We supply machine builders with tools for their palletizing cells. They ask us for an air-driven fork gripper that takes filled sacks off a roller conveyor and sets them on a pallet.

1. Volume: 200 a year.
2. Payload 50 kg. Sacks are soft or firm, 300 to 700 mm long, 250 to 400 mm wide and 90 to 180 mm high.
3. The conveyor's rollers lie across the sack's length at 120 mm pitch, with 40 mm clear between them and 60 mm free below their tops. Its side frames are 600 mm apart and no higher than the rollers.
4. The sack must not slip when the arm speeds up or brakes sideways at 5 m/s². Never press it with more than 900 N, or paper sacks burst.
5. It bolts to a wrist to ISO 9409-1-125-6-M10, which turns ±180°. The arm's conduit must not snag.
6. Mass no more than 66 kg.
7. Size, open or closed: within 1,100 mm wide, 600 mm long and 700 mm high.
8. Supply: air at 4 to 6 bar and 24 V DC, through one air connection and one plug. It reports both ends of every motion.
9. It opens or closes within 1 s.
10. If power or air fails, it keeps the sack.
11. Halls are dusty. Whatever touches the sack must not rust or shed paint. No greasing.
12. A fitter changes the sack width by hand in 15 minutes. Leave mountings for powered side guides, which may follow.
13. Works cost: aim for €7,000, piped, wired and tested.
14. The maker is a general machine shop with welding, sheet metal, machining and assembly. Foundries, forges, moulders, extruders, heat treaters, coaters and stockists of standard parts are within reach.

## Design

**What the sack asks**

The sack weighs 490 N. At 5 m/s² it pushes sideways with 250 N. With a cautious friction of 0.2, its weight alone holds only 98 N, so it must be pressed from above. With 750 N on top, the forks carry 1,240 N and friction gives 0.2 × (1,240 + 750) = 398 N. That leaves 150 N below the bursting limit, part of it for the weight of whatever presses.

**Getting under it**

Side clamps would need 490 / (2 × 0.2) = 1,225 N a side merely to lift, and a soft sack bulges out of them. A single sliding fork would have to reach 400 mm under the widest sack and draw back as far to one side. Two swinging claws share the reach: 230 mm each, with tips 48 mm apart when closed and 533 mm when open.

The pivots lie 264 mm apart and 323 mm above the tines' underside. Each claw has five tines at the rollers' pitch of 120 mm. They are 16 mm wide, so 12 mm stays free on each side. The tips dip 11 mm below the closed underside as they swing.

**Tines for the shortest sack**

A 300 mm sack lies on only three tines a side: 1,240 / 6 = 207 N each. I allow 310 N for uneven lie and jerks. With a lever of 183 mm that is 57 N·m, or 213 MPa in a 16 × 10 section. Across the lower M6 hole it can reach 250 MPa if the upper screw holds alone. Each sack repeats two thirds of that at the thread's notch, so life there must be worked out. Bright-drawn 304 flat bar yields at 350 MPa, so I take that, bent once and tapered at the tip. Two countersunk screws hold each tine, so a bent one is replaced singly.

**Closing both claws together**

Servomotors with reducers would cost several times as much as standard cylinders, and the cost aim rules them out. One 50 mm cylinder for both claws fails at 4 bar: it opens with 78 N·m, while two claws need 86 N·m to slide from under the sack (245 N × 0.56 friction × 313 mm = 43 N·m each). So each claw gets its own cylinder, bore 50, stroke 100.

At 6 bar one pushes 1,180 N on a lever of 119 mm, which is 140 N·m closing. Sack and press try to open a claw with about 620 N × 66 mm = 41 N·m. At 4 bar 93 N·m is still there. The cylinders stand upright beside the frame, which keeps the tool narrow.

The claws must still move as one. Meshing gears would need pitch diameters of 264 mm. A tie rod between two 48 mm cranks, one above its shaft and one below, does the same. If one claw is blocked, the other cylinder sends 1,180 N × 142 mm = 167 N·m through it, about 3.8 kN in the rod. The 12 mm crank pins then see 180 MPa at the crank's face and 225 MPa at the end of their press seat, so they are hardened 420.

**Shafts that carry the claws**

Each claw hangs on a 30 mm C45 shaft in two shielded 6205 bearings, greased for life. Their static rating of 7.8 kN covers the blocked case. Squares of 17 mm drive the hubs, and two 6 mm dowels in each hub drive the arm, so no torque depends on friction. The hub runs inside a recess of the housing, which keeps coarse dust from the shields. The arms are laser-cut from 8 mm 6061 aluminium, which yields at 240 MPa and has no welds here. Each sack bends them most across the upper row of holes for the side plates: 310 N × 221 mm / 3,100 mm³ = 22 MPa. A blocked claw causes 145 N·m / 3,600 mm³ = 40 MPa at the hub, with 100 MPa on the dowel holes. Their fitted holes are led in from both faces, so one part serves all four places.

**Pressing without bursting**

Two bars follow an uneven sack better than one plate. Each hangs on a guided cylinder, bore 40, stroke 125, whose two rods stop it turning. At 6 bar the pair would press with 1,500 N. A regulator at 3 bar holds each to 375 N. The bars' pads reach from 78 to 203 mm above the tines.

**Side plates set by hand**

Aluminium side plates, each on two flat brackets, bolt to the arms through rows of holes. Threads cut in the aluminium arms would wear at each change of width, so stainless wire inserts line these rows. At 6 bar a claw can push its plate against the sack with 140 N·m / 239 mm = 586 N. If all of it met the plate's middle, 586 N × 360 mm / 4 = 53 N·m would cause 109 MPa there, and at most half as much beside the lugs' welds, where the aluminium still yields at about 90 MPa. Repeated with every sack, even that half could crack these welds over millions of strokes. So the fitter sets the plates no closer than the sack's width, where a soft sack meets the ribs first: 293 N × 25 mm = 7 N·m, or 15 MPa. The welds' life is to be tested. They stand 290 to 450 mm apart, each moving in 10 mm steps. Their ribs stand 38 mm proud and bed into a soft sack. Powered guides would break the cost aim now. Four lugs with 32 mm bores are there for them.

**A frame from flat plate**

At 200 a year a casting would have to pay for its pattern and still be machined. I weld the frame from laser-cut 5 mm S235, then bore the pivot pads in line and powder-coat it. An aluminium weldment would be lighter, but it needs thicker plate and loses strength beside its welds; cost decides for steel. A rib behind each claw cylinder's pad takes the bending to the end walls.

The wrist flange is 20 mm 6061, about 4 kg where steel would be 12 kg. Cross bars are square tube and press bars rectangular tube, sawn to length. Round parts are turned. The claw cylinders swivel in oil-filled bronze bushes.

**Air, signals and loss of supply**

A 10 mm tube leads through a check valve to the manifold on the rear wall, which carries a dump valve. One 5/3 closed-centre valve feeds both claw cylinders, so they cannot fight through the tie rod. At 75°/s they take 2 × 0.34 l/s × 7 = 4.8 l/s of free air, which an ordinary valve passes. A second valve works both presses.

When power fails, both valves centre and trap the air. A pressure switch halts the cycle under 3.2 bar. Eight reed switches report the ends. Air fitting and signal socket stand in an aluminium tray round the wrist, 404 mm across, where the conduit can coil. Tubes reach the claw cylinders through round holes in the side walls.

**Putting it together**

The press cylinders go into the frame first, their switches already set. Then come cranks and shafts, housings and hubs, tie rod, arms, cross bars and tines, claw cylinders, side plates, press bars and the electrics. The flange is bolted to the wrist first, with the tray between them. The robot lowers it on to the standing gripper, and eight M8 screws go in from below. The tie rod comes off its pins with the shafts in place.

**Check against the brief**

- Payload and sack size: met by calculation, but firm sacks over 374 mm wide need the side plates taken off. The tine legs stand 488 mm apart, so much wider sacks are out of reach.
- Conveyor: met, 12 mm beside each tine. Tine and dip take 21 mm of the 60 mm below, and the tines' backs, 508 mm apart, clear the side frames.
- Setting down: not shown. The claws swing outward and dip, so release height and room between sacks have to be worked out.
- Slip: 398 N against 250 N; friction to be tested. Press force: about 800 N with the bars' own weight; 0.4 bar more makes 900 N, so the regulator's spread and the landing are to be measured.
- Wrist: met, six M10 on 125 mm, an 80 mm spigot and a 10 mm dowel. Conduit: to be tested.
- Mass: not shown. Weld beads and paint, which the model lacks, and the bolt named below must share 1.5 kg; their mass is to be worked out before release. Frame, flange, tray and valves 28.2 kg, claws 23.1, press cylinder bodies 4.2, claw cylinders 3.6, press bars 5 and tie rod 0.4 make 64.5 kg. The steel frame is the price of the cost aim, so the arms, ribbed side plates and tray are bare aluminium. In stainless steel they would weigh 13.2 kg, which is 13.2 × (1 − 2.7 / 7.9) = 8.7 kg more, and the gripper 73 kg. The tine bases stay in stainless steel: each sack twists them beside their welds with 620 N × 193 mm / 2 = 60 N·m at each arm, or 33 MPa, which could crack welded aluminium over millions of strokes.
- Size: met, 522 mm long, 613 high when closed, and up to 984 wide when open with the side plates at their widest.
- Supply and signals: met. At 4 bar I expect 3.4 to 3.8 bar at the valves during a stroke, perhaps only 0.2 bar above the halt, so this drop must be calculated.
- Time: 43° at 75°/s is 0.57 s, but lifting the bars first, 125 mm at 300 mm/s, adds 0.42 s. That makes 0.99 s and leaves no time for the valves to switch, so the claws must start before the bars are fully up; to be tested.
- Keeping the sack: missed. Only trapped air holds it, with no mechanical lock. Holding time is to be tested. A leak or a torn tube would drop 50 kg, so before release the closed claws need a spring-driven bolt to the frame, which air from a valve of its own draws only for opening; through the tie rod one bolt holds both. Its place, switches and wiring are still to be worked out, and it adds mass and cost. The model still lacks this bolt.
- Sack contact: met, stainless steel, rubber and bare aluminium. No greasing: life in dust to be tested, since the bearings are shielded, not sealed.
- Width change: sixteen screws; time to be tested. Mountings for guides: the end walls cover half of each lug's bore from outside, so the walls must be cut out to match before a guide's pin can enter.
- Cost: not costed; the sum, bolt included, is due before release. Cylinders, hand-set plates, the steel weldment and the common arm serve it.

design.py (build123d, millimetres) builds the pieces and their assembly, and ends with product, the parts list, where each made piece names the folder of its shop programs. Its other words: bodies: what moves as one, the first standing still; joins: how the copies of a body hold; joints: a tree, each at 0 in the pose drawn; stops: copies that meet at the end of a range; loops: pins that close a linkage; cables: drawn only; order: each copy with the way it comes from, and how far; show: about six seconds of the product at work; stands: false if it is held, hung or bolted down; mounted: what a wall, door or bench holds; part_of: the larger machine; carries: the load of its use; yearly: how many are made in a year; spec: the ratings, loads, sizes and flows of such a product; drives: what moves each axis; tools: tool points with their payload. Part 1 of 3:

FILE: design.py
"""Pneumatic claw gripper for sacks: two swinging claws, two press bars, on a welded frame under a robot's wrist."""
from math import asin, atan2, cos, degrees, dist, radians, sin, tan

from build123d import *


UP = (Align.CENTER, Align.CENTER, Align.MIN)
DOWN = (Align.CENTER, Align.CENTER, Align.MAX)
LEAD_IN = 0.5
CLEARANCE = {4: 4.5, 5: 5.5, 6: 6.6, 8: 9, 10: 11}
PITCH = {4: 0.7, 5: 0.8, 6: 1, 8: 1.25, 10: 1.5, 12: 1.75}
SOCKET_HEAD = {4: (7, 3), 5: (8.5, 4), 6: (10, 5), 8: (13, 6), 10: (16, 8)}  # ISO 4762: head, key
WASHER = {5: (10, 1), 6: (12, 1.6), 8: (16, 1.6)}  # ISO 7089: outside, thickness
SUNK_HEAD = 13.44  # ISO 10642 M6
G18, G14 = (9.7, 0.907), (13.2, 1.337)  # ISO 228 ports: diameter, pitch


def polar(r, angle, about=(0, 0)):
    return (about[0] + r * cos(radians(angle)), about[1] + r * sin(radians(angle)))


def circle_of(d, count, start=0):
    return [polar(d / 2, start + k * 360 / count) for k in range(count)]


def corners(x, y, about=(0, 0)):
    return [(about[0] + i * x, about[1] + j * y) for i, j in ((1, 1), (-1, 1), (-1, -1), (1, -1))]


# Claw axes
PIVOT_X, PIVOT_Z = 132, 323
CLAW_OPEN = 43

# Frame
FRAME_X, FRAME_Y, FRAME_FOOT, FRAME_TOP = 237, 140, 276, 482
WALL = 5
INSIDE_Y = FRAME_Y - WALL
WINDOW_X, WINDOW_Z, WINDOW = 164, 421.5, (102, 83, 22)
MID_Z, MID_WINDOW = 385, (132, 124, 20)
WALL_BORE = 78
PORTHOLE_Y, PORTHOLE_Z, PORTHOLE_D = 81, 439, 58
ARCH_FOOT, ARCH_CROWN, ARCH_TOP, ARCH_R = 91, 57, 378, 25
INNER_X, INNER_FOOT = 93, 295
INNER_WINDOW_Y, INNER_WINDOW_Z, INNER_WINDOW = 57, 374, (38, 76, 12)
LINK_GAP_Y, LINK_GAP_TOPS = -64, (321, 390)  # way for the cranks and the tie rod, right and left
HOSE_WAY_Y, HOSE_WAY_Z, HOSE_WAY = 106, 435, (44, 72, 10)  # also the fingers' way to the upper flow valve
TOP_PLATE, TOP_T = (494, 310, 20), 5
TOP_WINDOW_X, TOP_WINDOW = 149, (88, 180, 20)
TOP_OPENING = (156, 160, 30)
TOP_SPARE_TAPS = [(s * 204, y) for s in (1, -1) for y in (-75, 0, 75)]
PAD, PAD_T = 86, 6  # faced on the welded frame, so that each pair of bearings stands at its shaft's length
CYLINDER_PAD, CYLINDER_PAD_T, CYLINDER_PAD_Z = (80, 66), 8, 437
WALL_RIB_MID, WALL_RIB_DEEP, WALL_RIB_END, WALL_RIB_SNIPE = 100, 25, 12, 5  # behind each pad's lower edge: 1180 N on the trunnion gives 46 MPa at its weld
DRIVER_HOLE = 14  # behind each swivel bracket, in line with the press cylinder's upper screws
OPTION_LUG, OPTION_LUG_T, OPTION_BORE, OPTION_BORE_Z = (60, 41), 12, 32, 20  # seats for powered side guides

# Wrist flange and tray; ISO 9409-1-125-6-M10, recess 80 H7. The flange is bolted to the wrist first; the robot then lowers it on to the standing gripper.
# The powder coat is masked off the top plate under the flange and its screws, and off the pads' faces: these joints clamp bare, waxed steel.
FLANGE_Z = FRAME_TOP + TOP_T
FLANGE, FLANGE_T, FLANGE_CHAMFER = (326, 310), 20, 5
FLANGE_WAIST, FLANGE_NOTCH, FLANGE_NOTCH_R = 105, 172, 16
FLANGE_SCREWS = corners(56, 122) + corners(154, 100)  # a straight driver from below passes the shafts, the tie rod and the tubes
FLANGE_DOWELS, FLANGE_DOWEL_D = [(115, 115), (-115, 115)], 6  # both at the rear, so that the flange goes on one way only
DOWEL_HOLE, DOWEL_SLOT = 6.1, 10  # the frame takes one dowel in a hole and the other in a slot
DOWEL_PRESS = 0.02  # undersize reamers
WRIST_PCD, WRIST_SPIGOT, WRIST_DOWEL_D = 125, 80, 10
WRIST_BOLTS, WRIST_DOWEL = circle_of(WRIST_PCD, 6), polar(WRIST_PCD / 2, -90)
WRIST_BORE, WRIST_BORE_DEPTH = 18, 11  # for the bolt heads
RING_SEAT, RING_BORE, RING_FOOT, RING_HIGH = 70, 60, 12, 7
AIR_INLET, SIGNAL_INLET, INLET_D = (TOP_WINDOW_X, 55), (TOP_WINDOW_X, 0), 20  # in the right top window, with 30 mm for fingers on each side
TRAY_Z, TRAY_D, TRAY_HIGH, TRAY_T = FLANGE_Z + FLANGE_T, 404, 41, 1.5

# Hat brackets, terminal box and valve terminal
HAT_WIDE, HAT_WEB, HAT_HIGH, HAT_DEEP, HAT_T, HAT_R = 136, 134, 172, 37, 2, 2
HAT_SCREWS, HAT_HOLE = corners(31, 78), 6
HAT_NOTCH, HAT_CORNER = (10, 86, 4), 5
HAT_WINDOW, UNIT_SCREWS = (50, 110, 8), corners(50, 44)
UNIT_Y = FRAME_Y + HAT_DEEP
BOX, BOX_R, BOX_DEEP, BOX_WALL, LID_DEEP, LID_SEAT = 125, 7, 66, 3, 21, 17
LID_SCREWS, BOX_POST, LID_HEAD = corners(55.5, 55.5), 16, 11
ENTRY_Y, ENTRY_D, ENTRY_X = 38, 28, 7
TRUNK_D, VALVE_CABLE_D, LEAD_D, HOSE_D, SUPPLY_D = 8, 7, 2.5, 8, 10
RAIL_Y, RAIL_Z, RAIL_LONG, RAIL_SCREW_X, RAIL_TAP = -14, 12, 100, 44, 10  # EN 60715 rail 35 x 7.5
TERMINALS, TERMINAL_COUNT, TERMINAL_PITCH = (77, 42, 35), 16, 4.2  # 24 mm is left for the wires under the row
MANIFOLD, MANIFOLD_UP, VALVE = (116, 124, 22), 5, (104, 18, 34)
CAP_ROW, SERVICE_ROW, ROD_ROW, DOWN_ROW, LIFT_ROW = (55 - 22 * k for k in range(5))  # ports in the manifold's two open ends
INPUT_ROW, GAUGE_ROW, DUMP_ROW, CLAW_ROW, PRESS_ROW = 48, 18, -4, -24, -44  # its stations
REGULATOR, KNOB, SILENCER_X, GAUGE = 20, 14, 12, (44, 20, 26)
INPUT_BLOCK, INPUT_XS, INPUT_Y, SWITCH_PLUG_LONG = (104, 36, 18), (13, 39), 9, 22  # eight M8 sockets
FITTING_LONG, CHECK_VALVE_LONG, PLUG_LONG, INLET_BELOW = 16, 28, 28, 26
TRUNK_PLUG_LONG, TRUNK_PLUG_THREAD = 20, 10

# Claw pivots; shielded bearings 6205-2Z, circlips DIN 471 and 472, shim rings DIN 988, keys DIN 6885
BEARING_BORE, BEARING_D, BEARING_W, BEARING_SPLIT = 25, 52, 15, 33.6
HOUSING_Y = FRAME_Y + PAD_T
HOUSING_D, HOUSING_LONG, HOUSING_PCD, HOUSING_SEAT = 84, 18, 70, 12
HOUSING_SCREWS, HOUSING_SINK = circle_of(HOUSING_PCD, 4, 45), 10
SPIGOT_D, SPIGOT_LONG, LIP_D, LIP_T, RECESS_D = 60, 10, 44, 2, 52
BEARING_Y = 142
FLOAT, SHIM_BORE = 1, 42  # a rear outer ring floats by this each way; two shim rings locate a front one
BORE_CLIP, SHAFT_CLIP, PIN_CLIP = (55, 2, 2.15), (23.9, 1.2, 1.3), (15.2, 1, 1.1)  # groove, ring, groove width
CRANK_CLIP, TIE_CLIP = (28.6, 1.5, 1.6), (11.5, 1, 1.1)
SHAFT_D, SHAFT_END_D, SHAFT_END_Y = 30, 16, 181.5
SQUARE, SQUARE_D, SQUARE_END_Y, SQUARE_LEAD = 17, 23, 175.5, 1.5  # drives each hub
HUB_D, HUB_Y, HUB_PCD = 50, 161, 34
HUB_SCREWS = circle_of(HUB_PCD, 4)
HUB_DOWEL_D, HUB_DOWEL_LONG, HUB_DOWEL_HOLE = 6, 22, 6.05  # two dowels drive each arm
ARM_DOWELS = circle_of(37, 4, 45)  # holes on both diagonals, so that a hub goes on its square any way round
HUB_DOWELS = ARM_DOWELS[::2]
CAP_T, CAP_BORE, CAP_SPIGOT, CAP_SEAT, CAP_SINK = 9, 12, 2, 2.5, 11
CRANK_KEY, KEY_ANGLE = (8, 7, 20, 4, 3.3), 270  # wide, high, long, shaft depth, hub depth

# Cranks and tie rod, behind the front wall; the rod slides off its pins inward.
# With one claw blocked they pass 167 N m: 3.8 kN in the rod, 180 MPa in each crank pin and 185 MPa on each key.
# The nearer hub takes 145 N m of that: 145 MPa in its square and, with no help from friction, 140 MPa in its dowels and 100 MPa on the arm's holes.
CRANK_R, CRANK_ANGLES, CRANK_Y, CRANK_T = 48, (227, 90), 110, 20
CRANK_PIN_HEAD, CRANK_PIN_HEAD_T, CRANK_PIN_LONG, TIE_PLAY = 16, 2, 39.5, 0.2
CRANK_BOSS, CRANK_TIP, CRANK_BLEND = 27, 13, 5
CRANK_PINS = [polar(CRANK_R, a, (s * PIVOT_X, PIVOT_Z)) for a, s in zip(CRANK_ANGLES, (1, -1))]
TIE_CENTRES = dist(*CRANK_PINS)
TIE_LONG, TIE_AF, TIE_THREAD, TIE_TIP, TIE_RELIEF = 182, 14, 28, 1.2, (9.4, 4)
SMALL_EYE = dict(bore=12, ball=22.2, wide=16, ring=12, outer=32, long=50, shank=17.5, af=19, deep=22)  # ISO 12240-4 K
LARGE_EYE = dict(bore=16, ball=28.6, wide=21, ring=15, outer=42, long=64, shank=22, af=24, deep=28)
TIE_Y = SMALL_EYE["wide"] / 2 - CRANK_Y

# Arms and cross bars
ARM_Y, ARM_T, ARM_WIDE, ARM_SLOPE, ARM_KNEE = 176, 8, 60, 50, 50
FOOT_IN, FOOT_OUT, FOOT_Z = 254, 320, 38
BAR_AT, BAR, BAR_WALL, BAR_R, BAR_HOLE = 185, 40, 3, 5, 32
BAR_PLATE, BAR_PLATE_T, BAR_SCREWS = (72, 54), 6, corners(28, 18)
BAR_LONG = 2 * (ARM_Y - BAR_PLATE_T)
EYE_AT = 142
FORK_Y, FORK_T, FORK_WIDE, FORK_BORE, FORK_COLLAR, FORK_PLAY = 28, 8, 32, 20, 24, 0.5
PIN_LONG, PIN_TIP = 84, 1
BAR_CENTRE, EYE = (polar(r, -ARM_SLOPE, (PIVOT_X, PIVOT_Z)) for r in (BAR_AT, EYE_AT))

# Tines and side plates. The plates set from 290 to 450 apart, and their ribs bed into a soft sack; for a firm or wider one they come off.
BASE_Z, BASE_T, BASE_HIGH, BASE_LONG = 84, 10, 60, 516
BASE_OUT = FOOT_IN + BASE_T
BASE_LUG, BASE_SCREW_X, BASE_SCREW_Z = 20, 10, 22
TINE_COUNT, TINE_PITCH, TINE_WIDE, TINE_T, TINE_R = 5, 120, 16, 10, 50
TINE_TIP, TINE_TAPER, TINE_NOSE, TINE_SCREW_Z = 24, 60, 3, 17.5
TINE_YS = [(k - (TINE_COUNT - 1) / 2) * TINE_PITCH for k in range(TINE_COUNT)]
TINE_REACH, TINE_HIGH = FOOT_IN - TINE_TIP, BASE_Z + BASE_HIGH / 2
TINE_HOLES = [BASE_Z + s * TINE_SCREW_Z for s in (1, -1)]
ROW_Z, ROW_XS = 38, [263 + 10 * k for k in range(6)]
INSERT_D, INSERT_LONG = 6, 7.5  # M5 wire inserts line the arms' rows, whose screws are moved at each change of width
SIDE_X, SIDE_T, SIDE_PLATE, SIDE_R = 185, 5, (444, 116), 30
SIDE_NOTCH_Y, SIDE_NOTCH_R = 134, 12
SIDE_LUG, SIDE_SCREW_X = (18, 92), 200
RIB, RIB_T, RIB_R, RIB_Y, RIB_EDGE = (38, 96), 15, 10, 155, 1.5
STRIP_IN, STRIP_OUT, STRIP, STRIP_T = 193, 321, 14, 5

# Claw cylinders: bore 50, stroke 100, rod M16 x 1.5, nose M45 x 1.5, ports G1/4
TRUNNION = (287, 428)
LEAN, EYE_REACH = degrees(atan2(TRUNNION[0] - EYE[0], TRUNNION[1] - EYE[1])), dist(TRUNNION, EYE)
BORE, STROKE, ROD_D, BARREL_D, BARREL_LONG = 50, 100, 20, 52.4, 129
COVER_D, COVER_HALF, NOSE_D, NOSE_LONG, TAIL_LONG, PORT_X = 57, 14, 45, 20, 16, 31
REAR_PORT = 2 * COVER_HALF + BARREL_LONG
COVER_PLUG, ROD_THREAD, ROD_ENGAGED = 6, 32, 20
SWIVEL_X = FRAME_X + CYLINDER_PAD_T
SWIVEL_IN, SWIVEL_T, SWIVEL_R, SWIVEL_EAR, SWIVEL_TOP, SWIVEL_HEEL = 62, 4, 4, 14, 43, 13
SWIVEL_REACH, SWIVEL_SCREWS = TRUNNION[0] - SWIVEL_X, corners(16, 15, (15, 0))
SWIVEL_BORE, SWIVEL_COLLAR, SWIVEL_COLLAR_T = 18, 24, 2.2
JOURNAL_D, JOURNAL_LONG, TRUNNION_HEAD, TRUNNION_HEAD_T, TRUNNION_THREAD = 14, 7, 22, 4, 14
TRUNNION_RELIEF, TRUNNION_SOCKET, TRUNNION_CHIPS = (7.8, 3), (6, 4), 1.5
BIG_FLOW = dict(port=G14, ring=19, high=19, socket=26, needle=39)
SMALL_FLOW = dict(port=G18, ring=15, high=17, socket=22, needle=29)
BAND_AT, BAND_T, BAND_TURN = (COVER_HALF + 4, COVER_HALF + BARREL_LONG - 4), 0.4, 32
SWITCH, SWITCH_LONG, SWITCH_SCREW = 5, 28, 9  # reed switches

# Press: guided cylinders, bore 40, stroke 125, ports G1/8
PRESS_X, PRESS_STROKE, PRESS_BORE = 66, 125, 40
GUIDED, GUIDED_Z, GUIDED_COVER = (54, 120, 175), INNER_FOOT, 15
GUIDED_SCREWS = [(s * 20, z) for z in (55, 148) for s in (1, -1)]  # both rows lie above the pivot shaft
GUIDED_PORTS, SLOT_YS, SLOT = (9, 166), (11, 34, 51), (4, 1.5, 5.2)  # T-slots: mouth, lip, inside; a switch in the first lies 5.5 from the bore
GUIDE_Y, GUIDE_D, GUIDE_LONG, YOKE = 44, 16, 188, (44, 112, 10)
PRESS_TOP, PRESS_TUBE, PRESS_WALL, PRESS_R = 151, (100, 160, 60), 3, 6
PRESS_SCREWS, PRESS_ACCESS = corners(15, 24), 14
PRESS_DRAINS, PRESS_DRAIN_D, PRESS_SIDE_HOLES = corners(30, 68), 9, (-22, 22)
PRESS_PAD, PRESS_PAD_T = (84, 120, 8), 3


# ---------------------------------------------------------------- features
def holes(points, d):
    """Through holes along Z."""
    with Locations(*points):
        Hole(d / 2)


def bore(at, way, d, depth):
    """A flat-bottomed hole from a point along a direction."""
    with Locations(Plane(at, z_dir=way)):
        Cylinder(d / 2, depth, align=UP, mode=Mode.SUBTRACT)


def boss(at, way, d, length):
    with Locations(Plane(at, z_dir=way)):
        Cylinder(d / 2, length, align=UP)


def countersink(at, way, d, across):
    """A 90 degree mouth on a hole that starts at a point and runs along a direction."""
    with Locations(Plane(at, z_dir=way)):
        Cone(across / 2, d / 2, (across - d) / 2, align=UP, mode=Mode.SUBTRACT)


def section(*points):
    """A half section through the Z axis, from (diameter, z) points."""
    with BuildSketch(Plane.XZ) as sketch:
        Polygon(*[(d / 2, z) for d, z in points], align=None)
    return sketch.sketch


def hexagon(af, z=0):
    with BuildSketch(Plane.XY.offset(z)) as sketch:
        RegularPolygon(af / 2, 6, major_radius=False)
    return sketch.sketch


# ---------------------------------------------------------------- frame
def make_end_wall():
    with BuildPart() as wall:
        with BuildSketch():
            with Locations((0, (FRAME_FOOT + FRAME_TOP) / 2 - PIVOT_Z)):
                Rectangle(2 * FRAME_X, FRAME_TOP - FRAME_FOOT)
            with Locations(*[(s * WINDOW_X, WINDOW_Z - PIVOT_Z) for s in (1, -1)]):
                RectangleRounded(*WINDOW, mode=Mode.SUBTRACT)
            with Locations((0, MID_Z - PIVOT_Z)):
                RectangleRounded(*MID_WINDOW, mode=Mode.SUBTRACT)
        extrude(amount=WALL)
        holes([(PIVOT_X, 0), (-PIVOT_X, 0)], WALL_BORE)
        holes(END_WALL_TAPS, 5)
    return wall.part


END_WALL_TAPS = [(x, y + MID_Z - PIVOT_Z) for x, y in HAT_SCREWS]


DRIVER_WAYS = [(y, GUIDED_Z + z) for y, z in GUIDED_SCREWS[2:]]


def make_side_wall():
    high, crown = FRAME_TOP - FRAME_FOOT, ARCH_TOP - FRAME_FOOT
    with BuildPart() as wall:
        with BuildSketch() as outline:
            Polygon((INSIDE_Y, 0), (INSIDE_Y, high), (-INSIDE_Y, high), (-INSIDE_Y, 0),
                    (-ARCH_FOOT, 0), (-ARCH_CROWN, crown), (ARCH_CROWN, crown), (ARCH_FOOT, 0), align=None)
            fillet(outline.vertices().group_by(Axis.Y)[1], ARCH_R)
        extrude(amount=WALL)
        holes([(s * PORTHOLE_Y, PORTHOLE_Z - FRAME_FOOT) for s in (1, -1)], PORTHOLE_D)
        holes([(y, z - FRAME_FOOT) for y, z in DRIVER_WAYS], DRIVER_HOLE)
    return wall.part


def make_wall_rib():
    """Its back, on y = 0, lies against the side wall; it carries the cylinder's moment to the end walls."""
    half = [(INSIDE_Y - WALL_RIB_SNIPE, 0), (INSIDE_Y, WALL_RIB_SNIPE), (INSIDE_Y, WALL_RIB_END), (WALL_RIB_MID / 2, WALL_RIB_DEEP)]
    with BuildPart() as rib:
        with BuildSketch():
            Polygon(*half, *[(-x, y) for x, y in reversed(half)], align=None)
        extrude(amount=WALL)
    return rib.part


def inner_wall(gap_top):
    """Carries a press cylinder. The gap at its front foot passes the crank and the tie rod; on the left it takes the front window's place."""
    high, gap = FRAME_TOP - INNER_FOOT, gap_top - INNER_FOOT
    with BuildPart() as wall:
        with BuildSketch() as outline:
            Polygon((INSIDE_Y, 0), (INSIDE_Y, high), (-INSIDE_Y, high), (-INSIDE_Y, gap), (LINK_GAP_Y, gap), (LINK_GAP_Y, 0), align=None)
            fillet(outline.vertices().sort_by_distance((LINK_GAP_Y, gap, 0))[0], HOSE_WAY[2])
            with Locations(*[(s * INNER_WINDOW_Y, INNER_WINDOW_Z - INNER_FOOT) for s in (1, -1) if s > 0 or gap_top < INNER_WINDOW_Z]):
                RectangleRounded(*INNER_WINDOW, mode=Mode.SUBTRACT)
            with Locations((HOSE_WAY_Y, HOSE_WAY_Z - INNER_FOOT)):
                RectangleRounded(*HOSE_WAY, mode=Mode.SUBTRACT)
        extrude(amount=WALL)
        holes([(y, z + GUIDED_Z - INNER_FOOT) for y, z in GUIDED_SCREWS], CLEARANCE[8])
    return wall.part


def make_right_inner_wall():
    return inner_wall(LINK_GAP_TOPS[0])


def make_left_inner_wall():
    return inner_wall(LINK_GAP_TOPS[1])


def make_top_plate():
    with BuildPart() as plate:
        with BuildSketch():
            RectangleRounded(*TOP_PLATE)
            RectangleRounded(*TOP_OPENING, mode=Mode.SUBTRACT)
            with Locations((TOP_WINDOW_X, 0), (-TOP_WINDOW_X, 0)):
                RectangleRounded(*TOP_WINDOW, mode=Mode.SUBTRACT)
            with Locations(FLANGE_DOWELS[0]):
                Circle(DOWEL_HOLE / 2, mode=Mode.SUBTRACT)
            with Locations(FLANGE_DOWELS[1]):
                SlotOverall(DOWEL_SLOT, DOWEL_HOLE, mode=Mode.SUBTRACT)
        extrude(amount=TOP_T)
        chamfer([e for e in plate.edges().group_by(Axis.Z)[-1] if any(dist((e.center().X, e.center().Y), p) < DOWEL_SLOT for p in FLANGE_DOWELS)], LEAD_IN)
        holes(FLANGE_SCREWS, CLEARANCE[8])
        holes(TOP_SPARE_TAPS, 5)
    return plate.part


def make_pivot_pad():
    with BuildPart() as pad:
        with BuildSketch():
            RectangleRounded(PAD, PAD, 3)
        extrude(amount=PAD_T)
        holes([(0, 0)], SPIGOT_D)
        countersink((0, 0, PAD_T), (0, 0, -1), SPIGOT_D, SPIGOT_D + 2 * LEAD_IN)
        holes(HOUSING_SCREWS, 5)
    return pad.part


CYLINDER_PAD_TAPS = [(y, x + TRUNNION[1] - CYLINDER_PAD_Z) for x, y in SWIVEL_SCREWS]


def make_cylinder_pad():
    with BuildPart() as pad:
        with BuildSketch():
            RectangleRounded(*CYLINDER_PAD, 3)
        extrude(amount=CYLINDER_PAD_T)
        holes(CYLINDER_PAD_TAPS, 6)
        holes([(y, z - CYLINDER_PAD_Z) for y, z in DRIVER_WAYS], DRIVER_HOLE)
    return pad.part


def make_option_lug():
    with BuildPart() as lug:
        with BuildSketch():
            Rectangle(*OPTION_LUG, align=(Align.CENTER, Align.MAX))
        extrude(amount=OPTION_LUG_T)
        holes([(0, -OPTION_BORE_Z)], OPTION_BORE)
    return lug.part


# ---------------------------------------------------------------- flange, tray, brackets
def make_flange():
    with BuildPart() as flange:
        with BuildSketch() as outline:
            Rectangle(*FLANGE)
            chamfer(outline.vertices(), FLANGE_CHAMFER)
            with Locations(*[(s * FLANGE[0] / 2, 0) for s in (1, -1)]):
                RectangleRounded(FLANGE[0] - 2 * FLANGE_WAIST, FLANGE_NOTCH, FLANGE_NOTCH_R, mode=Mode.SUBTRACT)
        extrude(amount=FLANGE_T)
        holes([(0, 0)], RING_SEAT)
        countersink((0, 0, FLANGE_T), (0, 0, -1), RING_SEAT, RING_SEAT + 2 * LEAD_IN)
        holes(WRIST_BOLTS, CLEARANCE[10])
        for x, y in WRIST_BOLTS:
            bore((x, y, 0), (0, 0, 1), WRIST_BORE, WRIST_BORE_DEPTH)
        holes([WRIST_DOWEL], WRIST_DOWEL_D - DOWEL_PRESS)
        holes(FLANGE_DOWELS, FLANGE_DOWEL_D - DOWEL_PRESS)
        holes(FLANGE_SCREWS, 8)
    return flange.part


RING_PILOT, RING_COLLAR = RING_SEAT + 0.08, WRIST_SPIGOT - 0.02  # pressed in the flange, h7 in the wrist


def make_centring_ring():
    c = LEAD_IN
    with BuildPart() as ring:
        revolve(section((RING_BORE, -RING_FOOT), (RING_PILOT - 2 * c, -RING_FOOT), (RING_PILOT, c - RING_FOOT), (RING_PILOT, 0), (RING_COLLAR, 0),
                        (RING_COLLAR, RING_HIGH - c), (RING_COLLAR - 2 * c, RING_HIGH), (RING_BORE, RING_HIGH)), Axis.Z)
    return ring.part


def make_tray_floor():
    with BuildPart() as floor:
        Cylinder(TRAY_D / 2 - TRAY_T, TRAY_T, align=UP)
        holes([(0, 0)], WRIST_SPIGOT + 0.5)
        holes([*WRIST_BOLTS, WRIST_DOWEL], CLEARANCE[10])
        holes([AIR_INLET, SIGNAL_INLET], INLET_D + 0.4)
    return floor.part


def make_tray_rim():
    with BuildPart() as rim:
        Cylinder(TRAY_D / 2, TRAY_HIGH, align=UP)
        holes([(0, 0)], TRAY_D - 2 * TRAY_T)
    return rim.part


def make_hat_bracket():
    """Its web lies on z = 0, its two feet stand against the frame."""
    web, foot, t = HAT_WEB / 2, HAT_HIGH / 2, HAT_T
    half = [(web, 0), (web, HAT_DEEP - t), (foot, HAT_DEEP - t), (foot, HAT_DEEP), (web - t, HAT_DEEP), (web - t, t)]
    with BuildPart() as bracket:
        with BuildSketch(Plane.YZ) as profile:
            Polygon(*half, *[(-y, z) for y, z in reversed(half)], align=None)
            for radius, bends in ((HAT_R + t, (half[0], half[4])), (HAT_R, (half[1], half[5]))):
                fillet([v for v in profile.vertices() if any(dist((abs(v.X), v.Y), b) < 0.01 for b in bends)], radius)
        extrude(amount=HAT_WIDE / 2, both=True)
        fillet([e for e in bracket.edges().filter_by(Axis.Z) if abs(e.center().Y) > foot - 1], HAT_CORNER)
        with BuildSketch():
            RectangleRounded(*HAT_WINDOW)
            with Locations((HAT_WIDE / 2, 0), (-HAT_WIDE / 2, 0)):
                RectangleRounded(2 * HAT_NOTCH[0], *HAT_NOTCH[1:])
        extrude(amount=t, mode=Mode.SUBTRACT)
        holes(UNIT_SCREWS, CLEARANCE[5])
        holes(HAT_SCREWS, HAT_HOLE)
    return bracket.part


# ---------------------------------------------------------------- pivots and tie rod
SPIGOT_FIT, JOURNAL_FIT, END_FIT, CRANK_FIT = SPIGOT_D - 0.04, BEARING_BORE + 0.01, SHAFT_END_D - 0.03, SHAFT_D - 0.05  # f7, k6, f7, e7
SQUARE_FIT = SQUARE - 0.05
SEAT_FROM, SEAT_TO = BEARING_Y - HOUSING_Y - FLOAT, BEARING_Y + BEARING_W - HOUSING_Y + FLOAT
SHAFT_GROOVE_Y = BEARING_Y + BEARING_W
CRANK_GROOVES = [(CRANK_Y - CRANK_CLIP[2], CRANK_Y), (CRANK_Y + CRANK_T, CRANK_Y + CRANK_T + CRANK_CLIP[2])]
HUB_LONG = ARM_Y - HUB_Y
CRANK_KEY_Y = CRANK_Y + CRANK_T / 2


def make_bearing_housing():
    """The face that bears on the frame's pad lies on z = 0. The hub runs in the outer recess as a labyrinth."""
    c, groove = LEAD_IN, SEAT_FROM - BORE_CLIP[2]
    with BuildPart() as housing:
        revolve(section((BEARING_D + 2 * c, -SPIGOT_LONG), (SPIGOT_FIT - 2 * c, -SPIGOT_LONG), (SPIGOT_FIT, c - SPIGOT_LONG), (SPIGOT_FIT, 0), (HOUSING_D, 0),
                        (HOUSING_D, HOUSING_LONG - c), (HOUSING_D - 2 * c, HOUSING_LONG), (RECESS_D, HOUSING_LONG), (RECESS_D, SEAT_TO + LIP_T),
                        (LIP_D, SEAT_TO + LIP_T), (LIP_D, SEAT_TO), (BEARING_D, SEAT_TO), (BEARING_D, SEAT_FROM), (BORE_CLIP[0], SEAT_FROM),
                        (BORE_CLIP[0], groove), (BEARING_D, groove), (BEARING_D, c - SPIGOT_LONG)), Axis.Z)
        with Locations(*[(x, y, HOUSING_LONG) for x, y in HOUSING_SCREWS]):
            CounterBoreHole(CLEARANCE[5] / 2, HOUSING_SINK / 2, HOUSING_LONG - HOUSING_SEAT)
    return housing.part


def make_pivot_shaft():
    """Each end has a journal, a square for the hub and a pilot for the arm. Two circlips shut in the crank and its key."""
    c, groove, (wide, _, long, deep, _) = LEAD_IN, SHAFT_GROOVE_Y + SHAFT_CLIP[2], CRANK_KEY
    half = [(CRANK_FIT, BEARING_Y - c), (CRANK_FIT - 2 * c, BEARING_Y), (JOURNAL_FIT, BEARING_Y), (JOURNAL_FIT, SHAFT_GROOVE_Y), (SHAFT_CLIP[0], SHAFT_GROOVE_Y),
            (SHAFT_CLIP[0], groove), (JOURNAL_FIT, groove), (JOURNAL_FIT, HUB_Y - c), (JOURNAL_FIT - 2 * c, HUB_Y), (SQUARE_D, HUB_Y),
            (SQUARE_D, SQUARE_END_Y - SQUARE_LEAD), (END_FIT, SQUARE_END_Y), (END_FIT, SHAFT_END_Y - c), (END_FIT - 2 * c, SHAFT_END_Y), (0, SHAFT_END_Y)]
    with BuildPart() as shaft:
        revolve(section(*[(d, -z) for d, z in reversed(half)], *half), Axis.Z)
        for low, high in CRANK_GROOVES:
            revolve(section((CRANK_CLIP[0], low), (SHAFT_D, low), (SHAFT_D, high), (CRANK_CLIP[0], high)), Axis.Z, mode=Mode.SUBTRACT)
        for s in (1, -1):
            with BuildSketch(Plane.XY.offset(s * HUB_Y)):
                Rectangle(SHAFT_D, SHAFT_D)
                Rectangle(SQUARE_FIT, SQUARE_FIT, mode=Mode.SUBTRACT)
            extrude(amount=s * HUB_LONG, mode=Mode.SUBTRACT)
        with BuildSketch(Plane.YZ.offset(SHAFT_D / 2 - deep)):
            with Locations((0, CRANK_KEY_Y)):
                SlotCenterToCenter(long, wide, rotation=90)
        extrude(amount=deep, mode=Mode.SUBTRACT)
    return shaft.part


def make_hub():
    c = LEAD_IN
    with BuildPart() as hub:
        revolve(section((SQUARE + 2 * c, 0), (HUB_D - 2 * c, 0), (HUB_D, c), (HUB_D, HUB_LONG), (SQUARE - c, HUB_LONG), (SQUARE - c, 1.5 * c)), Axis.Z)
        Box(SQUARE, SQUARE, HUB_LONG, align=UP, mode=Mode.SUBTRACT)
        holes(HUB_SCREWS, 6)
        holes(HUB_DOWELS, HUB_DOWEL_D - DOWEL_PRESS)
    return hub.part


def make_hub_cap():
    c = LEAD_IN
    with BuildPart() as cap:
        revolve(section((CAP_BORE, -CAP_SPIGOT), (END_FIT - 2 * c, -CAP_SPIGOT), (END_FIT, c - CAP_SPIGOT), (END_FIT, 0), (HUB_D, 0), (HUB_D, CAP_T - c),
                        (HUB_D - 2 * c, CAP_T), (CAP_BORE + 2 * c, CAP_T), (CAP_BORE, CAP_T - c)), Axis.Z)
        with Locations(*[(x, y, CAP_T) for x, y in HUB_SCREWS]):
            CounterBoreHole(CLEARANCE[6] / 2, CAP_SINK / 2, CAP_T - CAP_SEAT)
    return cap.part


def crank_pin(side):
    return polar(CRANK_R, CRANK_ANGLES[side] - KEY_ANGLE)


def crank(side):
    """Its keyway and set screw lie along +X. The shaft enters at z = 0, the crank pin from the other face."""
    pin, turn = crank_pin(side), CRANK_ANGLES[side] - KEY_ANGLE
    root = degrees(asin(CRANK_TIP / CRANK_BOSS))
    with BuildPart() as lever:
        with BuildSketch() as outline:
            Circle(CRANK_BOSS)
            with Locations(polar(CRANK_R / 2, turn)):
                SlotCenterToCenter(CRANK_R, 2 * CRANK_TIP, rotation=turn)
            for s in (1, -1):
                fillet(outline.vertices().sort_by_distance((*polar(CRANK_BOSS, turn + s * root), 0))[0], CRANK_BLEND)
        extrude(amount=CRANK_T)
        holes([(0, 0)], SHAFT_D)
        countersink((0, 0, 0), (0, 0, 1), SHAFT_D, SHAFT_D + 2 * LEAD_IN)
        Box(SHAFT_D / 2 + CRANK_KEY[4], CRANK_KEY[0], CRANK_T, align=(Align.MIN, Align.CENTER, Align.MIN), mode=Mode.SUBTRACT)
        holes([pin], SMALL_EYE["bore"])
        countersink((*pin, CRANK_T), (0, 0, -1), SMALL_EYE["bore"], SMALL_EYE["bore"] + 2 * LEAD_IN)
        bore((CRANK_BOSS, 0, CRANK_T / 2), (-1, 0, 0), 6, CRANK_BOSS - SHAFT_D / 2)
    return lever.part


def make_right_crank():
    return crank(0)


def make_left_crank():
    return crank(1)


CRANK_PIN_SEAT, CRANK_PIN_FIT = SMALL_EYE["bore"] + 0.03, SMALL_EYE["bore"] - 0.03  # pressed in the crank, a slip fit in the rod end
CRANK_PIN_STEP, CRANK_PIN_GROOVE = CRANK_T - 2, CRANK_T + SMALL_EYE["wide"] + TIE_PLAY


def make_crank_pin():
    """Its head bears on the crank at z = 0; a circlip keeps the rod end on it."""
    c, groove = LEAD_IN, CRANK_PIN_GROOVE + TIE_CLIP[2]
    with BuildPart() as pin:
        revolve(section((0, -CRANK_PIN_HEAD_T), (CRANK_PIN_HEAD, -CRANK_PIN_HEAD_T), (CRANK_PIN_HEAD, 0), (CRANK_PIN_SEAT, 0), (CRANK_PIN_SEAT, CRANK_PIN_STEP),
                        (CRANK_PIN_FIT, CRANK_PIN_STEP + 1), (CRANK_PIN_FIT, CRANK_PIN_GROOVE), (TIE_CLIP[0], CRANK_PIN_GROOVE), (TIE_CLIP[0], groove), (CRANK_PIN_FIT, groove),
                        (CRANK_PIN_FIT, CRANK_PIN_LONG - c), (CRANK_PIN_FIT - 2 * c, CRANK_PIN_LONG), (0, CRANK_PIN_LONG)), Axis.Z)
    return pin.part


def make_tie_rod():
    """M12 right-hand at +Z, left-hand at -Z: turning it sets the claws to each other."""
    end, neck = TIE_LONG / 2, TIE_LONG / 2 - TIE_THREAD
    with BuildPart() as rod:
        extrude(hexagon(TIE_AF), neck - TIE_RELIEF[1], both=True)
        for s in (1, -1):
            revolve(section(*[(d, s * z) for d, z in ((0, neck - TIE_RELIEF[1]), (TIE_RELIEF[0], neck - TIE_RELIEF[1]), (TIE_RELIEF[0], neck),
                                                      (12, neck), (12, end - TIE_TIP), (12 - 2 * TIE_TIP, end), (0, end))]), Axis.Z)
    return rod.part


# ---------------------------------------------------------------- claws
def on_arm(along, across):
    return polar(across, 90 - ARM_SLOPE, polar(along, -ARM_SLOPE))


ARM_BAR_HOLES = [on_arm(BAR_AT + a, b) for a, b in BAR_SCREWS]
ARM_BASE_HOLES = [(BASE_OUT + BASE_SCREW_X - PIVOT_X, BASE_Z + s * BASE_SCREW_Z - PIVOT_Z) for s in (1, -1)]
ARM_ROW_TAPS = [(x - PIVOT_X, BASE_Z + s * ROW_Z - PIVOT_Z) for s in (1, -1) for x in ROW_XS]
ARM_FITS = [([(0, 0)], SHAFT_END_D), (ARM_DOWELS, HUB_DOWEL_HOLE)]  # led in from both faces, since one arm serves all four places


def make_arm():
    """Its pivot is the origin. The tine base lies in the notch of its foot."""
    inner, outer, sole = FOOT_IN - PIVOT_X, FOOT_OUT - PIVOT_X, FOOT_Z - PIVOT_Z
    rise = ARM_WIDE / 2 / cos(radians(ARM_SLOPE))
    knee, crook = (outer, rise - outer * tan(radians(ARM_SLOPE))), (inner, -rise - inner * tan(radians(ARM_SLOPE)))
    with BuildPart() as arm:
        with BuildSketch() as outline:
            Polygon(on_arm(0, -ARM_WIDE / 2), crook, (inner, sole), (outer, sole), knee, on_arm(0, ARM_WIDE / 2), align=None)
            for corner, radius in ((knee, ARM_KNEE), (crook, 5), ((outer, sole), 5), ((inner, sole), 2)):
                fillet(outline.vertices().sort_by_distance((*corner, 0))[0], radius)
            Circle(ARM_WIDE / 2)
            with Locations((inner, BASE_Z - PIVOT_Z)):
                Rectangle(2 * BASE_T, BASE_HIGH + 0.5, mode=Mode.SUBTRACT)
        extrude(amount=ARM_T)
        for points, d in ARM_FITS:
            holes(points, d)
            for x, y in points:
                countersink((x, y, ARM_T), (0, 0, -1), d, d + 2 * LEAD_IN)
                countersink((x, y, 0), (0, 0, 1), d, d + 2 * LEAD_IN)
        holes([on_arm(BAR_AT, 0)], BAR_HOLE)
        holes(HUB_SCREWS + ARM_BAR_HOLES + ARM_BASE_HOLES, CLEARANCE[6])
        holes(ARM_ROW_TAPS, INSERT_D)
    return arm.part


def make_cross_tube():
    with BuildPart() as tube:
        with BuildSketch():
            RectangleRounded(BAR, BAR, BAR_R)
            RectangleRounded(BAR - 2 * BAR_WALL, BAR - 2 * BAR_WALL, BAR_R - BAR_WALL, mode=Mode.SUBTRACT)
        extrude(amount=BAR_LONG / 2, both=True)
    return tube.part


def make_cross_plate():
    with BuildPart() as plate:
        with BuildSketch():
            RectangleRounded(*BAR_PLATE, 3)
        extrude(amount=BAR_PLATE_T)
        holes([(0, 0)], BAR_HOLE)
        holes(BAR_SCREWS, 6)
    return plate.part


def make_fork_lug():
    with BuildPart() as lug:
        with BuildSketch():
            Circle(FORK_WIDE / 2)
            Rectangle(BAR_AT - BAR / 2 - EYE_AT, FORK_WIDE, align=(Align.MIN, Align.CENTER))
        extrude(amount=FORK_T)
        holes([(0, 0)], FORK_BORE)
    return lug.part


FORK_BUSH = dict(inside=LARGE_EYE["bore"], outside=FORK_BORE + 0.05, long=FORK_T, collar=FORK_COLLAR, thick=FORK_Y - LARGE_EYE["wide"] / 2 - FORK_PLAY)
SWIVEL_BUSH = dict(inside=JOURNAL_D, outside=SWIVEL_BORE + 0.05, long=SWIVEL_T, collar=SWIVEL_COLLAR, thick=SWIVEL_COLLAR_T)


def bush(inside, outside, long, collar, thick):
    """A collar bush of oil-filled bronze; the collar's bearing face lies on z = 0."""
    c = LEAD_IN
    with BuildPart() as sleeve:
        revolve(section((inside, -thick), (collar, -thick), (collar, 0), (outside, 0), (outside, long - c), (outside - 2 * c, long),
                        (inside + 2 * c, long), (inside, long - c)), Axis.Z)
    return sleeve.part


def make_fork_bush():
    return bush(**FORK_BUSH)


def make_swivel_bush():
    return bush(**SWIVEL_BUSH)


PIN_FIT, PIN_GROOVE_Y = LARGE_EYE["bore"] - 0.08, FORK_Y + FORK_T + FORK_PLAY  # the bushes close by 0.04 as they are pressed in


def make_rod_pin():
    end, groove = PIN_LONG / 2, PIN_GROOVE_Y + PIN_CLIP[2]
    half = [(PIN_FIT, PIN_GROOVE_Y), (PIN_CLIP[0], PIN_GROOVE_Y), (PIN_CLIP[0], groove), (PIN_FIT, groove), (PIN_FIT, end - PIN_TIP), (PIN_FIT - 2 * PIN_TIP, end), (0, end)]
    with BuildPart() as pin:
        revolve(section(*[(d, -z) for d, z in reversed(half)], *half), Axis.Z)
    return pin.part


BASE_HOLES = [(y, s * TINE_SCREW_Z) for y in TINE_YS for s in (1, -1)]


def make_tine_base():
    with BuildPart() as base:
        Box(BASE_LONG, BASE_HIGH, BASE_T, align=UP)
        with Locations(*[(x, y, BASE_T) for x, y in BASE_HOLES]):
            CounterSinkHole(CLEARANCE[6] / 2, SUNK_HEAD / 2, counter_sink_angle=90)
    return base.part


BASE_LUG_TAPS = [(BASE_SCREW_X, s * BASE_SCREW_Z) for s in (1, -1)]


def make_base_lug():
    with BuildPart() as lug:
        with BuildSketch() as outline:
            Rectangle(BASE_LUG, BASE_HIGH, align=(Align.MIN, Align.CENTER))
            fillet(outline.vertices().group_by(Axis.X)[-1], 3)
        extrude(amount=ARM_T)
        holes(BASE_LUG_TAPS, 6)
    return lug.part


def make_tine():
    """Bright-drawn flat bar, 350 MPa yield, bent once; sack and press load it to 140 MPa. Its back lies on x = 0, its underside on y = 0."""
    with BuildPart() as tine:
        with BuildSketch() as outline:
            Polygon((0, 0), (0, TINE_HIGH), (-TINE_T, TINE_HIGH), (-TINE_T, TINE_T), (-TINE_REACH, TINE_T),
                    (-TINE_REACH, TINE_T - TINE_NOSE), (TINE_TAPER - TINE_REACH, 0), align=None)
            fillet(outline.vertices().sort_by_distance((0, 0, 0))[0], TINE_R + TINE_T / 2)
            fillet(outline.vertices().sort_by_distance((-TINE_T, TINE_T, 0))[0], TINE_R - TINE_T / 2)
        extrude(amount=TINE_WIDE / 2, both=True)
        for y in TINE_HOLES:
            bore((0, y, 0), (-1, 0, 0), 6, TINE_T)
    return tine.part


def make_side_plate():
    with BuildPart() as plate:
        with BuildSketch() as outline:
            Rectangle(*SIDE_PLATE)
            fillet(outline.vertices().group_by(Axis.Y)[-1], SIDE_R)
            fillet(outline.vertices().group_by(Axis.Y)[0], 3)
            with Locations(*[(s * SIDE_NOTCH_Y, SIDE_PLATE[1] / 2) for s in (1, -1)]):
                Circle(SIDE_NOTCH_R, mode=Mode.SUBTRACT)
        extrude(amount=SIDE_T)
    return plate.part


SIDE_LUG_TAPS = [(SIDE_SCREW_X - SIDE_X - SIDE_T, s * ROW_Z) for s in (1, -1)]


def make_side_lug():
    with BuildPart() as lug:
        with BuildSketch() as outline:
            Rectangle(*SIDE_LUG, align=(Align.MIN, Align.CENTER))
            fillet(outline.vertices().group_by(Axis.X)[-1], 3)
        extrude(amount=ARM_T)
        holes(SIDE_LUG_TAPS, 5)
    return lug.part


def make_side_rib():
    with BuildPart() as rib:
        with BuildSketch() as outline:
            Rectangle(*RIB, align=(Align.MAX, Align.CENTER))
            fillet(outline.vertices().group_by(Axis.X)[0], RIB_R)
        extrude(amount=RIB_T)
        chamfer([e for e in rib.edges().filter_by(Plane.XY) if e.center().X < -1], RIB_EDGE)
    return rib.part


def make_adjusting_bracket():
    """A U that straddles the tine base; its rows of holes set the side plate in steps of 10."""
    long, high = STRIP_OUT - STRIP_IN, 2 * ROW_Z + STRIP
    with BuildPart() as bracket:
        with BuildSketch() as outline:
            Rectangle(long, high, align=(Align.MIN, Align.CENTER))
            with Locations((STRIP, 0)):
                Rectangle(long, high - 2 * STRIP, align=(Align.MIN, Align.CENTER), mode=Mode.SUBTRACT)
            fillet(outline.vertices(), 2.5)
        extrude(amount=STRIP_T)
        holes(STRIP_HOLES, CLEARANCE[5])
    return bracket.part


STRIP_HOLES = [(x - STRIP_IN, s * ROW_Z) for s in (1, -1) for x in (SIDE_SCREW_X, *ROW_XS)]


# ---------------------------------------------------------------- cylinder mounts and press bars
def swivel_ear():
    """The side view of the swivel bracket: x up the frame, y out from it, the trunnion at x = 0."""
    heel, centre = (SWIVEL_TOP, SWIVEL_HEEL), (0, SWIVEL_REACH)
    touch = degrees(atan2(heel[1] - centre[1], heel[0])) + 90 - degrees(asin(SWIVEL_EAR / dist(heel, centre)))
    with BuildSketch() as ear:
        Polygon((-SWIVEL_EAR, 0), (SWIVEL_TOP, 0), heel, polar(SWIVEL_EAR, touch, centre), (-SWIVEL_EAR, SWIVEL_REACH), align=None)
        with Locations(centre):
            Circle(SWIVEL_EAR)
    return ear.sketch


def make_swivel_bracket():
    wide, tall = SWIVEL_IN + 2 * SWIVEL_T, 2 * SWIVEL_REACH
    with BuildPart() as bracket:
        extrude(Plane.XZ * swivel_ear(), wide / 2, both=True)
        with BuildSketch(Plane.YZ):
            with Locations((0, tall / 2)):
                RectangleRounded(wide, tall, SWIVEL_R + SWIVEL_T)
            with Locations((0, tall / 2 + SWIVEL_T)):
                RectangleRounded(SWIVEL_IN, tall, SWIVEL_R, mode=Mode.SUBTRACT)
        extrude(amount=tall, both=True, mode=Mode.INTERSECT)
        holes(SWIVEL_SCREWS, CLEARANCE[6])
        bore((0, -wide / 2, SWIVEL_REACH), (0, 1, 0), SWIVEL_BORE, wide)
    return bracket.part


TRUNNION_FIT = JOURNAL_D - 0.08  # running fit


def make_trunnion_screw():
    """M10, with a hard, ground journal; its shoulder, on z = 0, bears on the cylinder's front cover."""
    c, top, (neck, relief) = LEAD_IN, JOURNAL_LONG + TRUNNION_HEAD_T, TRUNNION_RELIEF
    with BuildPart() as screw:
        revolve(section((0, -TRUNNION_THREAD), (8, -TRUNNION_THREAD), (10, 1 - TRUNNION_THREAD), (10, -relief), (neck, -relief), (neck, 0), (TRUNNION_FIT - 2 * c, 0),
                        (TRUNNION_FIT, c), (TRUNNION_FIT, JOURNAL_LONG), (TRUNNION_HEAD, JOURNAL_LONG), (TRUNNION_HEAD, top - 1), (TRUNNION_HEAD - 2, top), (0, top)), Axis.Z)
        extrude(hexagon(TRUNNION_SOCKET[0], top), -TRUNNION_SOCKET[1], mode=Mode.SUBTRACT)
        bore((0, 0, top), (0, 0, -1), TRUNNION_SOCKET[0], TRUNNION_SOCKET[1] + TRUNNION_CHIPS)
    return screw.part


def make_press_bar():
    """Its top lies on z = 0. The driver reaches its screws through the holes in its floor."""
    wide, long, high = PRESS_TUBE
    with BuildPart() as bar:
        with BuildSketch(Plane.XZ):
            with Locations((0, -high / 2)):
                RectangleRounded(wide, high, PRESS_R)
                RectangleRounded(wide - 2 * PRESS_WALL, high - 2 * PRESS_WALL, PRESS_R - PRESS_WALL, mode=Mode.SUBTRACT)
        extrude(amount=long / 2, both=True)
        for x, y in PRESS_SCREWS:
            bore((x, y, 0), (0, 0, -1), CLEARANCE[6], PRESS_WALL)
            bore((x, y, -high), (0, 0, 1), PRESS_ACCESS, PRESS_WALL)
        for x, y in PRESS_DRAINS:
            bore((x, y, -high), (0, 0, 1), PRESS_DRAIN_D, PRESS_WALL)
        for y in PRESS_SIDE_HOLES:
            bore((-wide / 2, y, -high / 2), (1, 0, 0), PRESS_ACCESS, wide)
    return bar.part


def make_press_pad():
    with BuildPart() as pad:
        with BuildSketch():
            RectangleRounded(*PRESS_PAD)
        extrude(amount=PRESS_PAD_T)
        holes(PRESS_SCREWS, PRESS_ACCESS + 2)
    return pad.part


# ---------------------------------------------------------------- bought: fasteners and bearings
def cap_screw(d, length, washer=False):
    """ISO 4762, with a captive washer if asked; the face that bears on the work lies on z = 0."""
    head, key, high = *SOCKET_HEAD[d], d
    across, under = WASHER[d] if washer else (head, 0)
    tip, top, edge = under - length, under + high, min(0.12 * d, 0.6)
    with BuildPart() as screw:
        revolve(section((0, tip), (d - 2 * edge, tip), (d, tip + edge), (d, under), (head, under), (head, top - d / 10), (head - d / 5, top), (0, top)), Axis.Z)
        if washer:
            Cylinder(across / 2, under, align=UP)
        extrude(hexagon(key, top), -0.55 * high, mode=Mode.SUBTRACT)
    return screw.part


def sunk_screw(d, length):
    with BuildPart() as screw:
        revolve(section((0, -length), (d - 1.2, -length), (d, 0.6 - length), (d, (d - SUNK_HEAD) / 2), (SUNK_HEAD, 0), (0, 0)), Axis.Z)
        extrude(hexagon(4), -2.6, mode=Mode.SUBTRACT)
    return screw.part


def pan_screw(length):
    """ISO 7045 M4."""
    with BuildPart() as screw:
        revolve(section((0, -length), (3.1, -length), (4, 0.5 - length), (4, 0), (8, 0), (8, 1.4), (7, 2.4), (4.9, 3.1), (0, 3.1)), Axis.Z)
        with BuildSketch(Plane.XY.offset(3.1)):
            Rectangle(4.4, 1)
            Rectangle(1, 4.4)
        extrude(amount=-1.8, mode=Mode.SUBTRACT)
    return screw.part


def lid_screw(length):
    """M4, with a moulded head that lies flush with the lid."""
    head, high = LID_HEAD - 0.5, LID_DEEP - LID_SEAT
    with BuildPart() as screw:
        revolve(section((0, -length), (3.1, -length), (4, 0.5 - length), (4, 0), (head, 0), (head, high - 0.8), (head - 1.6, high), (0, high)), Axis.Z)
        with BuildSketch(Plane.XY.offset(high)):
            Rectangle(6, 1.2)
            Rectangle(1.2, 6)
        extrude(amount=-2, mode=Mode.SUBTRACT)
    return screw.part


def set_screw(d, length):
    with BuildPart() as screw:
        revolve(section((0, -length), (d - 1.2, -length), (d, 0.6 - length), (d, 0), (0, 0)), Axis.Z)
        extrude(hexagon(d / 2), -d / 2, mode=Mode.SUBTRACT)
    return screw.part


def nut(d, af, high):
    edge = 0.062 * af
    with BuildPart() as body:
        extrude(hexagon(af), high)
        revolve(section((d, 0), (af, 0), (1.16 * af, edge), (1.16 * af, high - edge), (af, high), (d, high)), Axis.Z, mode=Mode.INTERSECT)
    return body.part


def lock_nut():
    """ISO 7040 M6."""
    with BuildPart() as body:
        add(nut(6, 10, 5.2))
        revolve(section((6, 5.2), (9.4, 5.2), (9.4, 6.3), (8, 7), (6, 7)), Axis.Z)
    return body.part


def ring(inside, outside, high):
    with BuildPart() as body:
        Cylinder(outside / 2, high, align=UP)
        holes([(0, 0)], inside)
    return body.part


def dowel(d, length):
    with BuildPart() as pin:
        Cylinder(d / 2, length, align=UP)
        chamfer(pin.edges().filter_by(GeomType.CIRCLE), d / 10)
    return pin.part


def circlip(inside, outside, thick):
    with BuildPart() as clip:
        Cylinder(outside / 2, thick, align=UP)
        holes([(0, 0)], inside)
        Box(outside, inside / 5, thick, align=(Align.MIN, Align.CENTER, Align.MIN), mode=Mode.SUBTRACT)
    return clip.part


def key(wide, high, long, *_):
    """DIN 6885 B, its ends led in; it stands on z = 0, its length along X."""
    with BuildPart() as bar:
        with BuildSketch() as outline:
            Rectangle(long - 0.1, wide - 0.02)
            chamfer(outline.vertices(), LEAD_IN)
        extrude(amount=high)
    return bar.part


def bearing_ring(outer):
    inside, outside = (BEARING_SPLIT + 0.2, BEARING_D) if outer else (BEARING_BORE, BEARING_SPLIT)
    with BuildPart() as body:
        Cylinder(outside / 2, BEARING_W, align=UP)
        holes([(0, 0)], inside)
        chamfer(body.edges().filter_by(GeomType.CIRCLE).group_by(SortBy.RADIUS)[-1 if outer else 0], 0.8)
    return body.part

def eye_housing(bore, ball, ring, outer, long, shank, af, deep, **_):
    """A rod end: the ball's centre is the origin, its pin lies along Y, its shank points to +Z."""
    with BuildPart() as eye:
        Cylinder(outer / 2, ring, rotation=(90, 0, 0))
        revolve(section((0, outer / 2 - 5), (ring - 1, outer / 2 - 5), (shank, outer / 2 + 3), (shank, long - bore), (af + 2, long - bore + 2),
                        (af + 2, long - 9), (af, long - 8), (0, long - 8)), Axis.Z)
        extrude(hexagon(af, long), -8)
        Sphere(ball / 2 + 0.03, mode=Mode.SUBTRACT)
        with Locations((0, 0, long)):
            Cylinder(bore / 2, deep, align=DOWN, mode=Mode.SUBTRACT)
    return eye.part


def eye_ball(bore, ball, wide, **_):
    with BuildPart() as body:
        Sphere(ball / 2)
        Cylinder(ball, wide, mode=Mode.INTERSECT)
        holes([(0, 0)], bore)
    return body.part


# ---------------------------------------------------------------- bought: pneumatics
def cylinder_cover(rear):
    """Port on +X, tapped trunnion holes along Y; the front cover's nose points to -Z."""
    s, half, spigot = (1, COVER_HALF, TAIL_LONG) if rear else (-1, COVER_HALF, NOSE_LONG)
    with BuildPart() as cover:
        revolve(section(*[(d, s * z) for d, z in ((0, -half - COVER_PLUG), (BORE, -half - COVER_PLUG), (BORE, -half), (COVER_D - 3, -half), (COVER_D, 1.5 - half), (COVER_D, half - 1), (COVER_D - 2, half), (NOSE_D - 2, half),
                                                  (NOSE_D - 2, half + 2), (NOSE_D, half + 3), (NOSE_D, half + spigot - 2), (NOSE_D - 4, half + spigot), (0, half + spigot))]), Axis.Z)
        Box(PORT_X, 20, 2 * half - 4, align=(Align.MIN, Align.CENTER, Align.CENTER))
        for way in (1, -1):
            if not rear:
                boss((0, 0, 0), (0, way, 0), 20, COVER_D / 2)
            bore((0, way * COVER_D / 2, 0), (0, -way, 0), 10, TRUNNION_THREAD + 2)
        bore((PORT_X, 0, 0), (-1, 0, 0), G14[0], 9)
        bore((PORT_X, 0, 0), (-1, 0, 0), 5, 15)
        bore((PORT_X - 13, 0, 0), (0, 0, -s), 4, half + COVER_PLUG)
        if not rear:
            holes([(0, 0)], ROD_D + 0.1)
    return cover.part


def nose_nut():
    with BuildPart() as body:
        revolve(section((NOSE_D, 0), (COVER_D - 2, 0), (COVER_D, 1), (COVER_D, 8), (NOSE_D + 4, 11), (NOSE_D + 4, NOSE_LONG), (NOSE_D, NOSE_LONG)), Axis.Z)
        with PolarLocations(COVER_D / 2, 4, 45):
            Box(5, 7, 11, align=UP, mode=Mode.SUBTRACT)
    return body.part


ROD_TIP = LARGE_EYE["long"] - ROD_ENGAGED - EYE_REACH


def piston_rod():
    """Fully out, measured from the trunnion axis."""
    shoulder, skirt, crown = ROD_TIP + ROD_THREAD, COVER_HALF + COVER_PLUG, COVER_HALF + BARREL_LONG - COVER_PLUG - STROKE
    with BuildPart() as rod:
        revolve(section((0, ROD_TIP), (14, ROD_TIP), (16, ROD_TIP + 1), (16, shoulder), (ROD_D, shoulder), (ROD_D, skirt),
                        (BORE - 0.1, skirt), (BORE - 0.1, crown), (0, crown)), Axis.Z)
        with Locations(*[(0, s * (ROD_D / 2 + 0.5), shoulder) for s in (1, -1)]):
            Box(ROD_D, 4, 8, align=UP, mode=Mode.SUBTRACT)
    return rod.part


def flow_stem(port, ring, high, needle, **_):
    """The hollow screw of a one-way flow valve, with its needle and lock nut; its seal lies on z = 0."""
    shank = ring - 7
    with BuildPart() as stem:
        revolve(section((0, -6), (port[0], -6), (port[0], 0), (ring - 2, 0), (ring - 2, 2), (shank, 2), (shank, high), (5, high), (5, needle * 0.68 + 2),
                        (10, needle * 0.68 + 2), (10, needle * 0.68 + 4), (5, needle * 0.68 + 4), (5, needle - 3), (9, needle - 3), (9, needle), (0, needle)), Axis.Z)
        extrude(hexagon(ring - 5, high), needle / 8)
        bore((0, 0, -6), (0, 0, 1), 4, high / 2 + 9)
        bore((0, 0, high / 2 + 1), (1, 0, 0), 3, shank)
    return stem.part


def flow_banjo(ring, high, socket, **_):
    """The swivel ring of a flow valve; its push-in socket points to +X."""
    middle = (0, 0, high / 2 + 1)
    with BuildPart() as banjo:
        boss((0, 0, 2), (0, 0, 1), ring, high - 2)
        boss(middle, (1, 0, 0), 11, socket)
        boss((ring / 2 + 2, 0, middle[2]), (1, 0, 0), 14, socket - ring / 2 - 5)
        boss((socket - 1.5, 0, middle[2]), (1, 0, 0), 13, 1.5)
        holes([(0, 0)], ring - 7)
        bore((socket, 0, middle[2]), (-1, 0, 0), HOSE_D + 0.2, socket - ring / 2 - 1)
        bore(middle, (1, 0, 0), 3, socket)
    return banjo.part


def guided_body():
    wide, long, high = GUIDED
    with BuildPart() as body:
        with BuildSketch() as outline:
            Rectangle(wide, long)
            chamfer(outline.vertices(), 2)
            with Locations(*[p for y in SLOT_YS for p in corners(wide / 2, y)]):
                Rectangle(2 * SLOT[1], SLOT[0], mode=Mode.SUBTRACT)
            with Locations(*[p for y in SLOT_YS for p in corners(wide / 2 - SLOT[1] - SWITCH / 2 - 0.15, y)]):
                Rectangle(SWITCH + 0.3, SLOT[2], mode=Mode.SUBTRACT)
            with Locations(*corners(wide / 3, long / 2)):
                Rectangle(3, 3, mode=Mode.SUBTRACT)
        extrude(amount=high)
        holes([(0, GUIDE_Y), (0, -GUIDE_Y)], GUIDE_D + 0.1)
        bore((0, 0, 0), (0, 0, 1), GUIDE_D + 0.1, GUIDED_COVER)
        bore((0, 0, GUIDED_COVER), (0, 0, 1), PRESS_BORE, high - 2 * GUIDED_COVER)
        for s in (1, -1):
            for y, z in GUIDED_SCREWS:
                bore((s * wide / 2, y, z), (-s, 0, 0), 8, 13)
        for z, way in zip(GUIDED_PORTS, (1, -1)):
            bore((0, long / 2, z), (0, -1, 0), G18[0], 7)
            bore((0, long / 2 - 5, z), (1, 0, 0), 3, 13.5)
            bore((12, long / 2 - 4, z), (0, -1, 0), 2.8, long / 2 - 2)
            bore((12, 0, z), (0, 0, way), 2.5, GUIDED_COVER / 2)
    return body.part


def guided_slide():
    """Yoke, guide rods and piston, fully out; the yoke's underside lies on z = 0."""
    piston = GUIDED_Z + GUIDED_COVER - PRESS_TOP
    with BuildPart() as slide:
        Box(*YOKE, align=UP)
        chamfer(slide.edges().filter_by(Axis.Z), 1.5)
        for y in (GUIDE_Y, -GUIDE_Y):
            boss((0, y, YOKE[2]), (0, 0, 1), GUIDE_D, GUIDE_LONG)
        boss((0, 0, 0), (0, 0, 1), GUIDE_D, piston)
        boss((0, 0, piston), (0, 0, 1), PRESS_BORE - 0.1, GUIDED[2] - 2 * GUIDED_COVER - PRESS_STROKE)
        for x, y in PRESS_SCREWS:
            bore((x, y, 0), (0, 0, 1), CLEARANCE[6], YOKE[2])
    return slide.part


WORK_ROWS = (CAP_ROW, ROD_ROW, DOWN_ROW, LIFT_ROW)
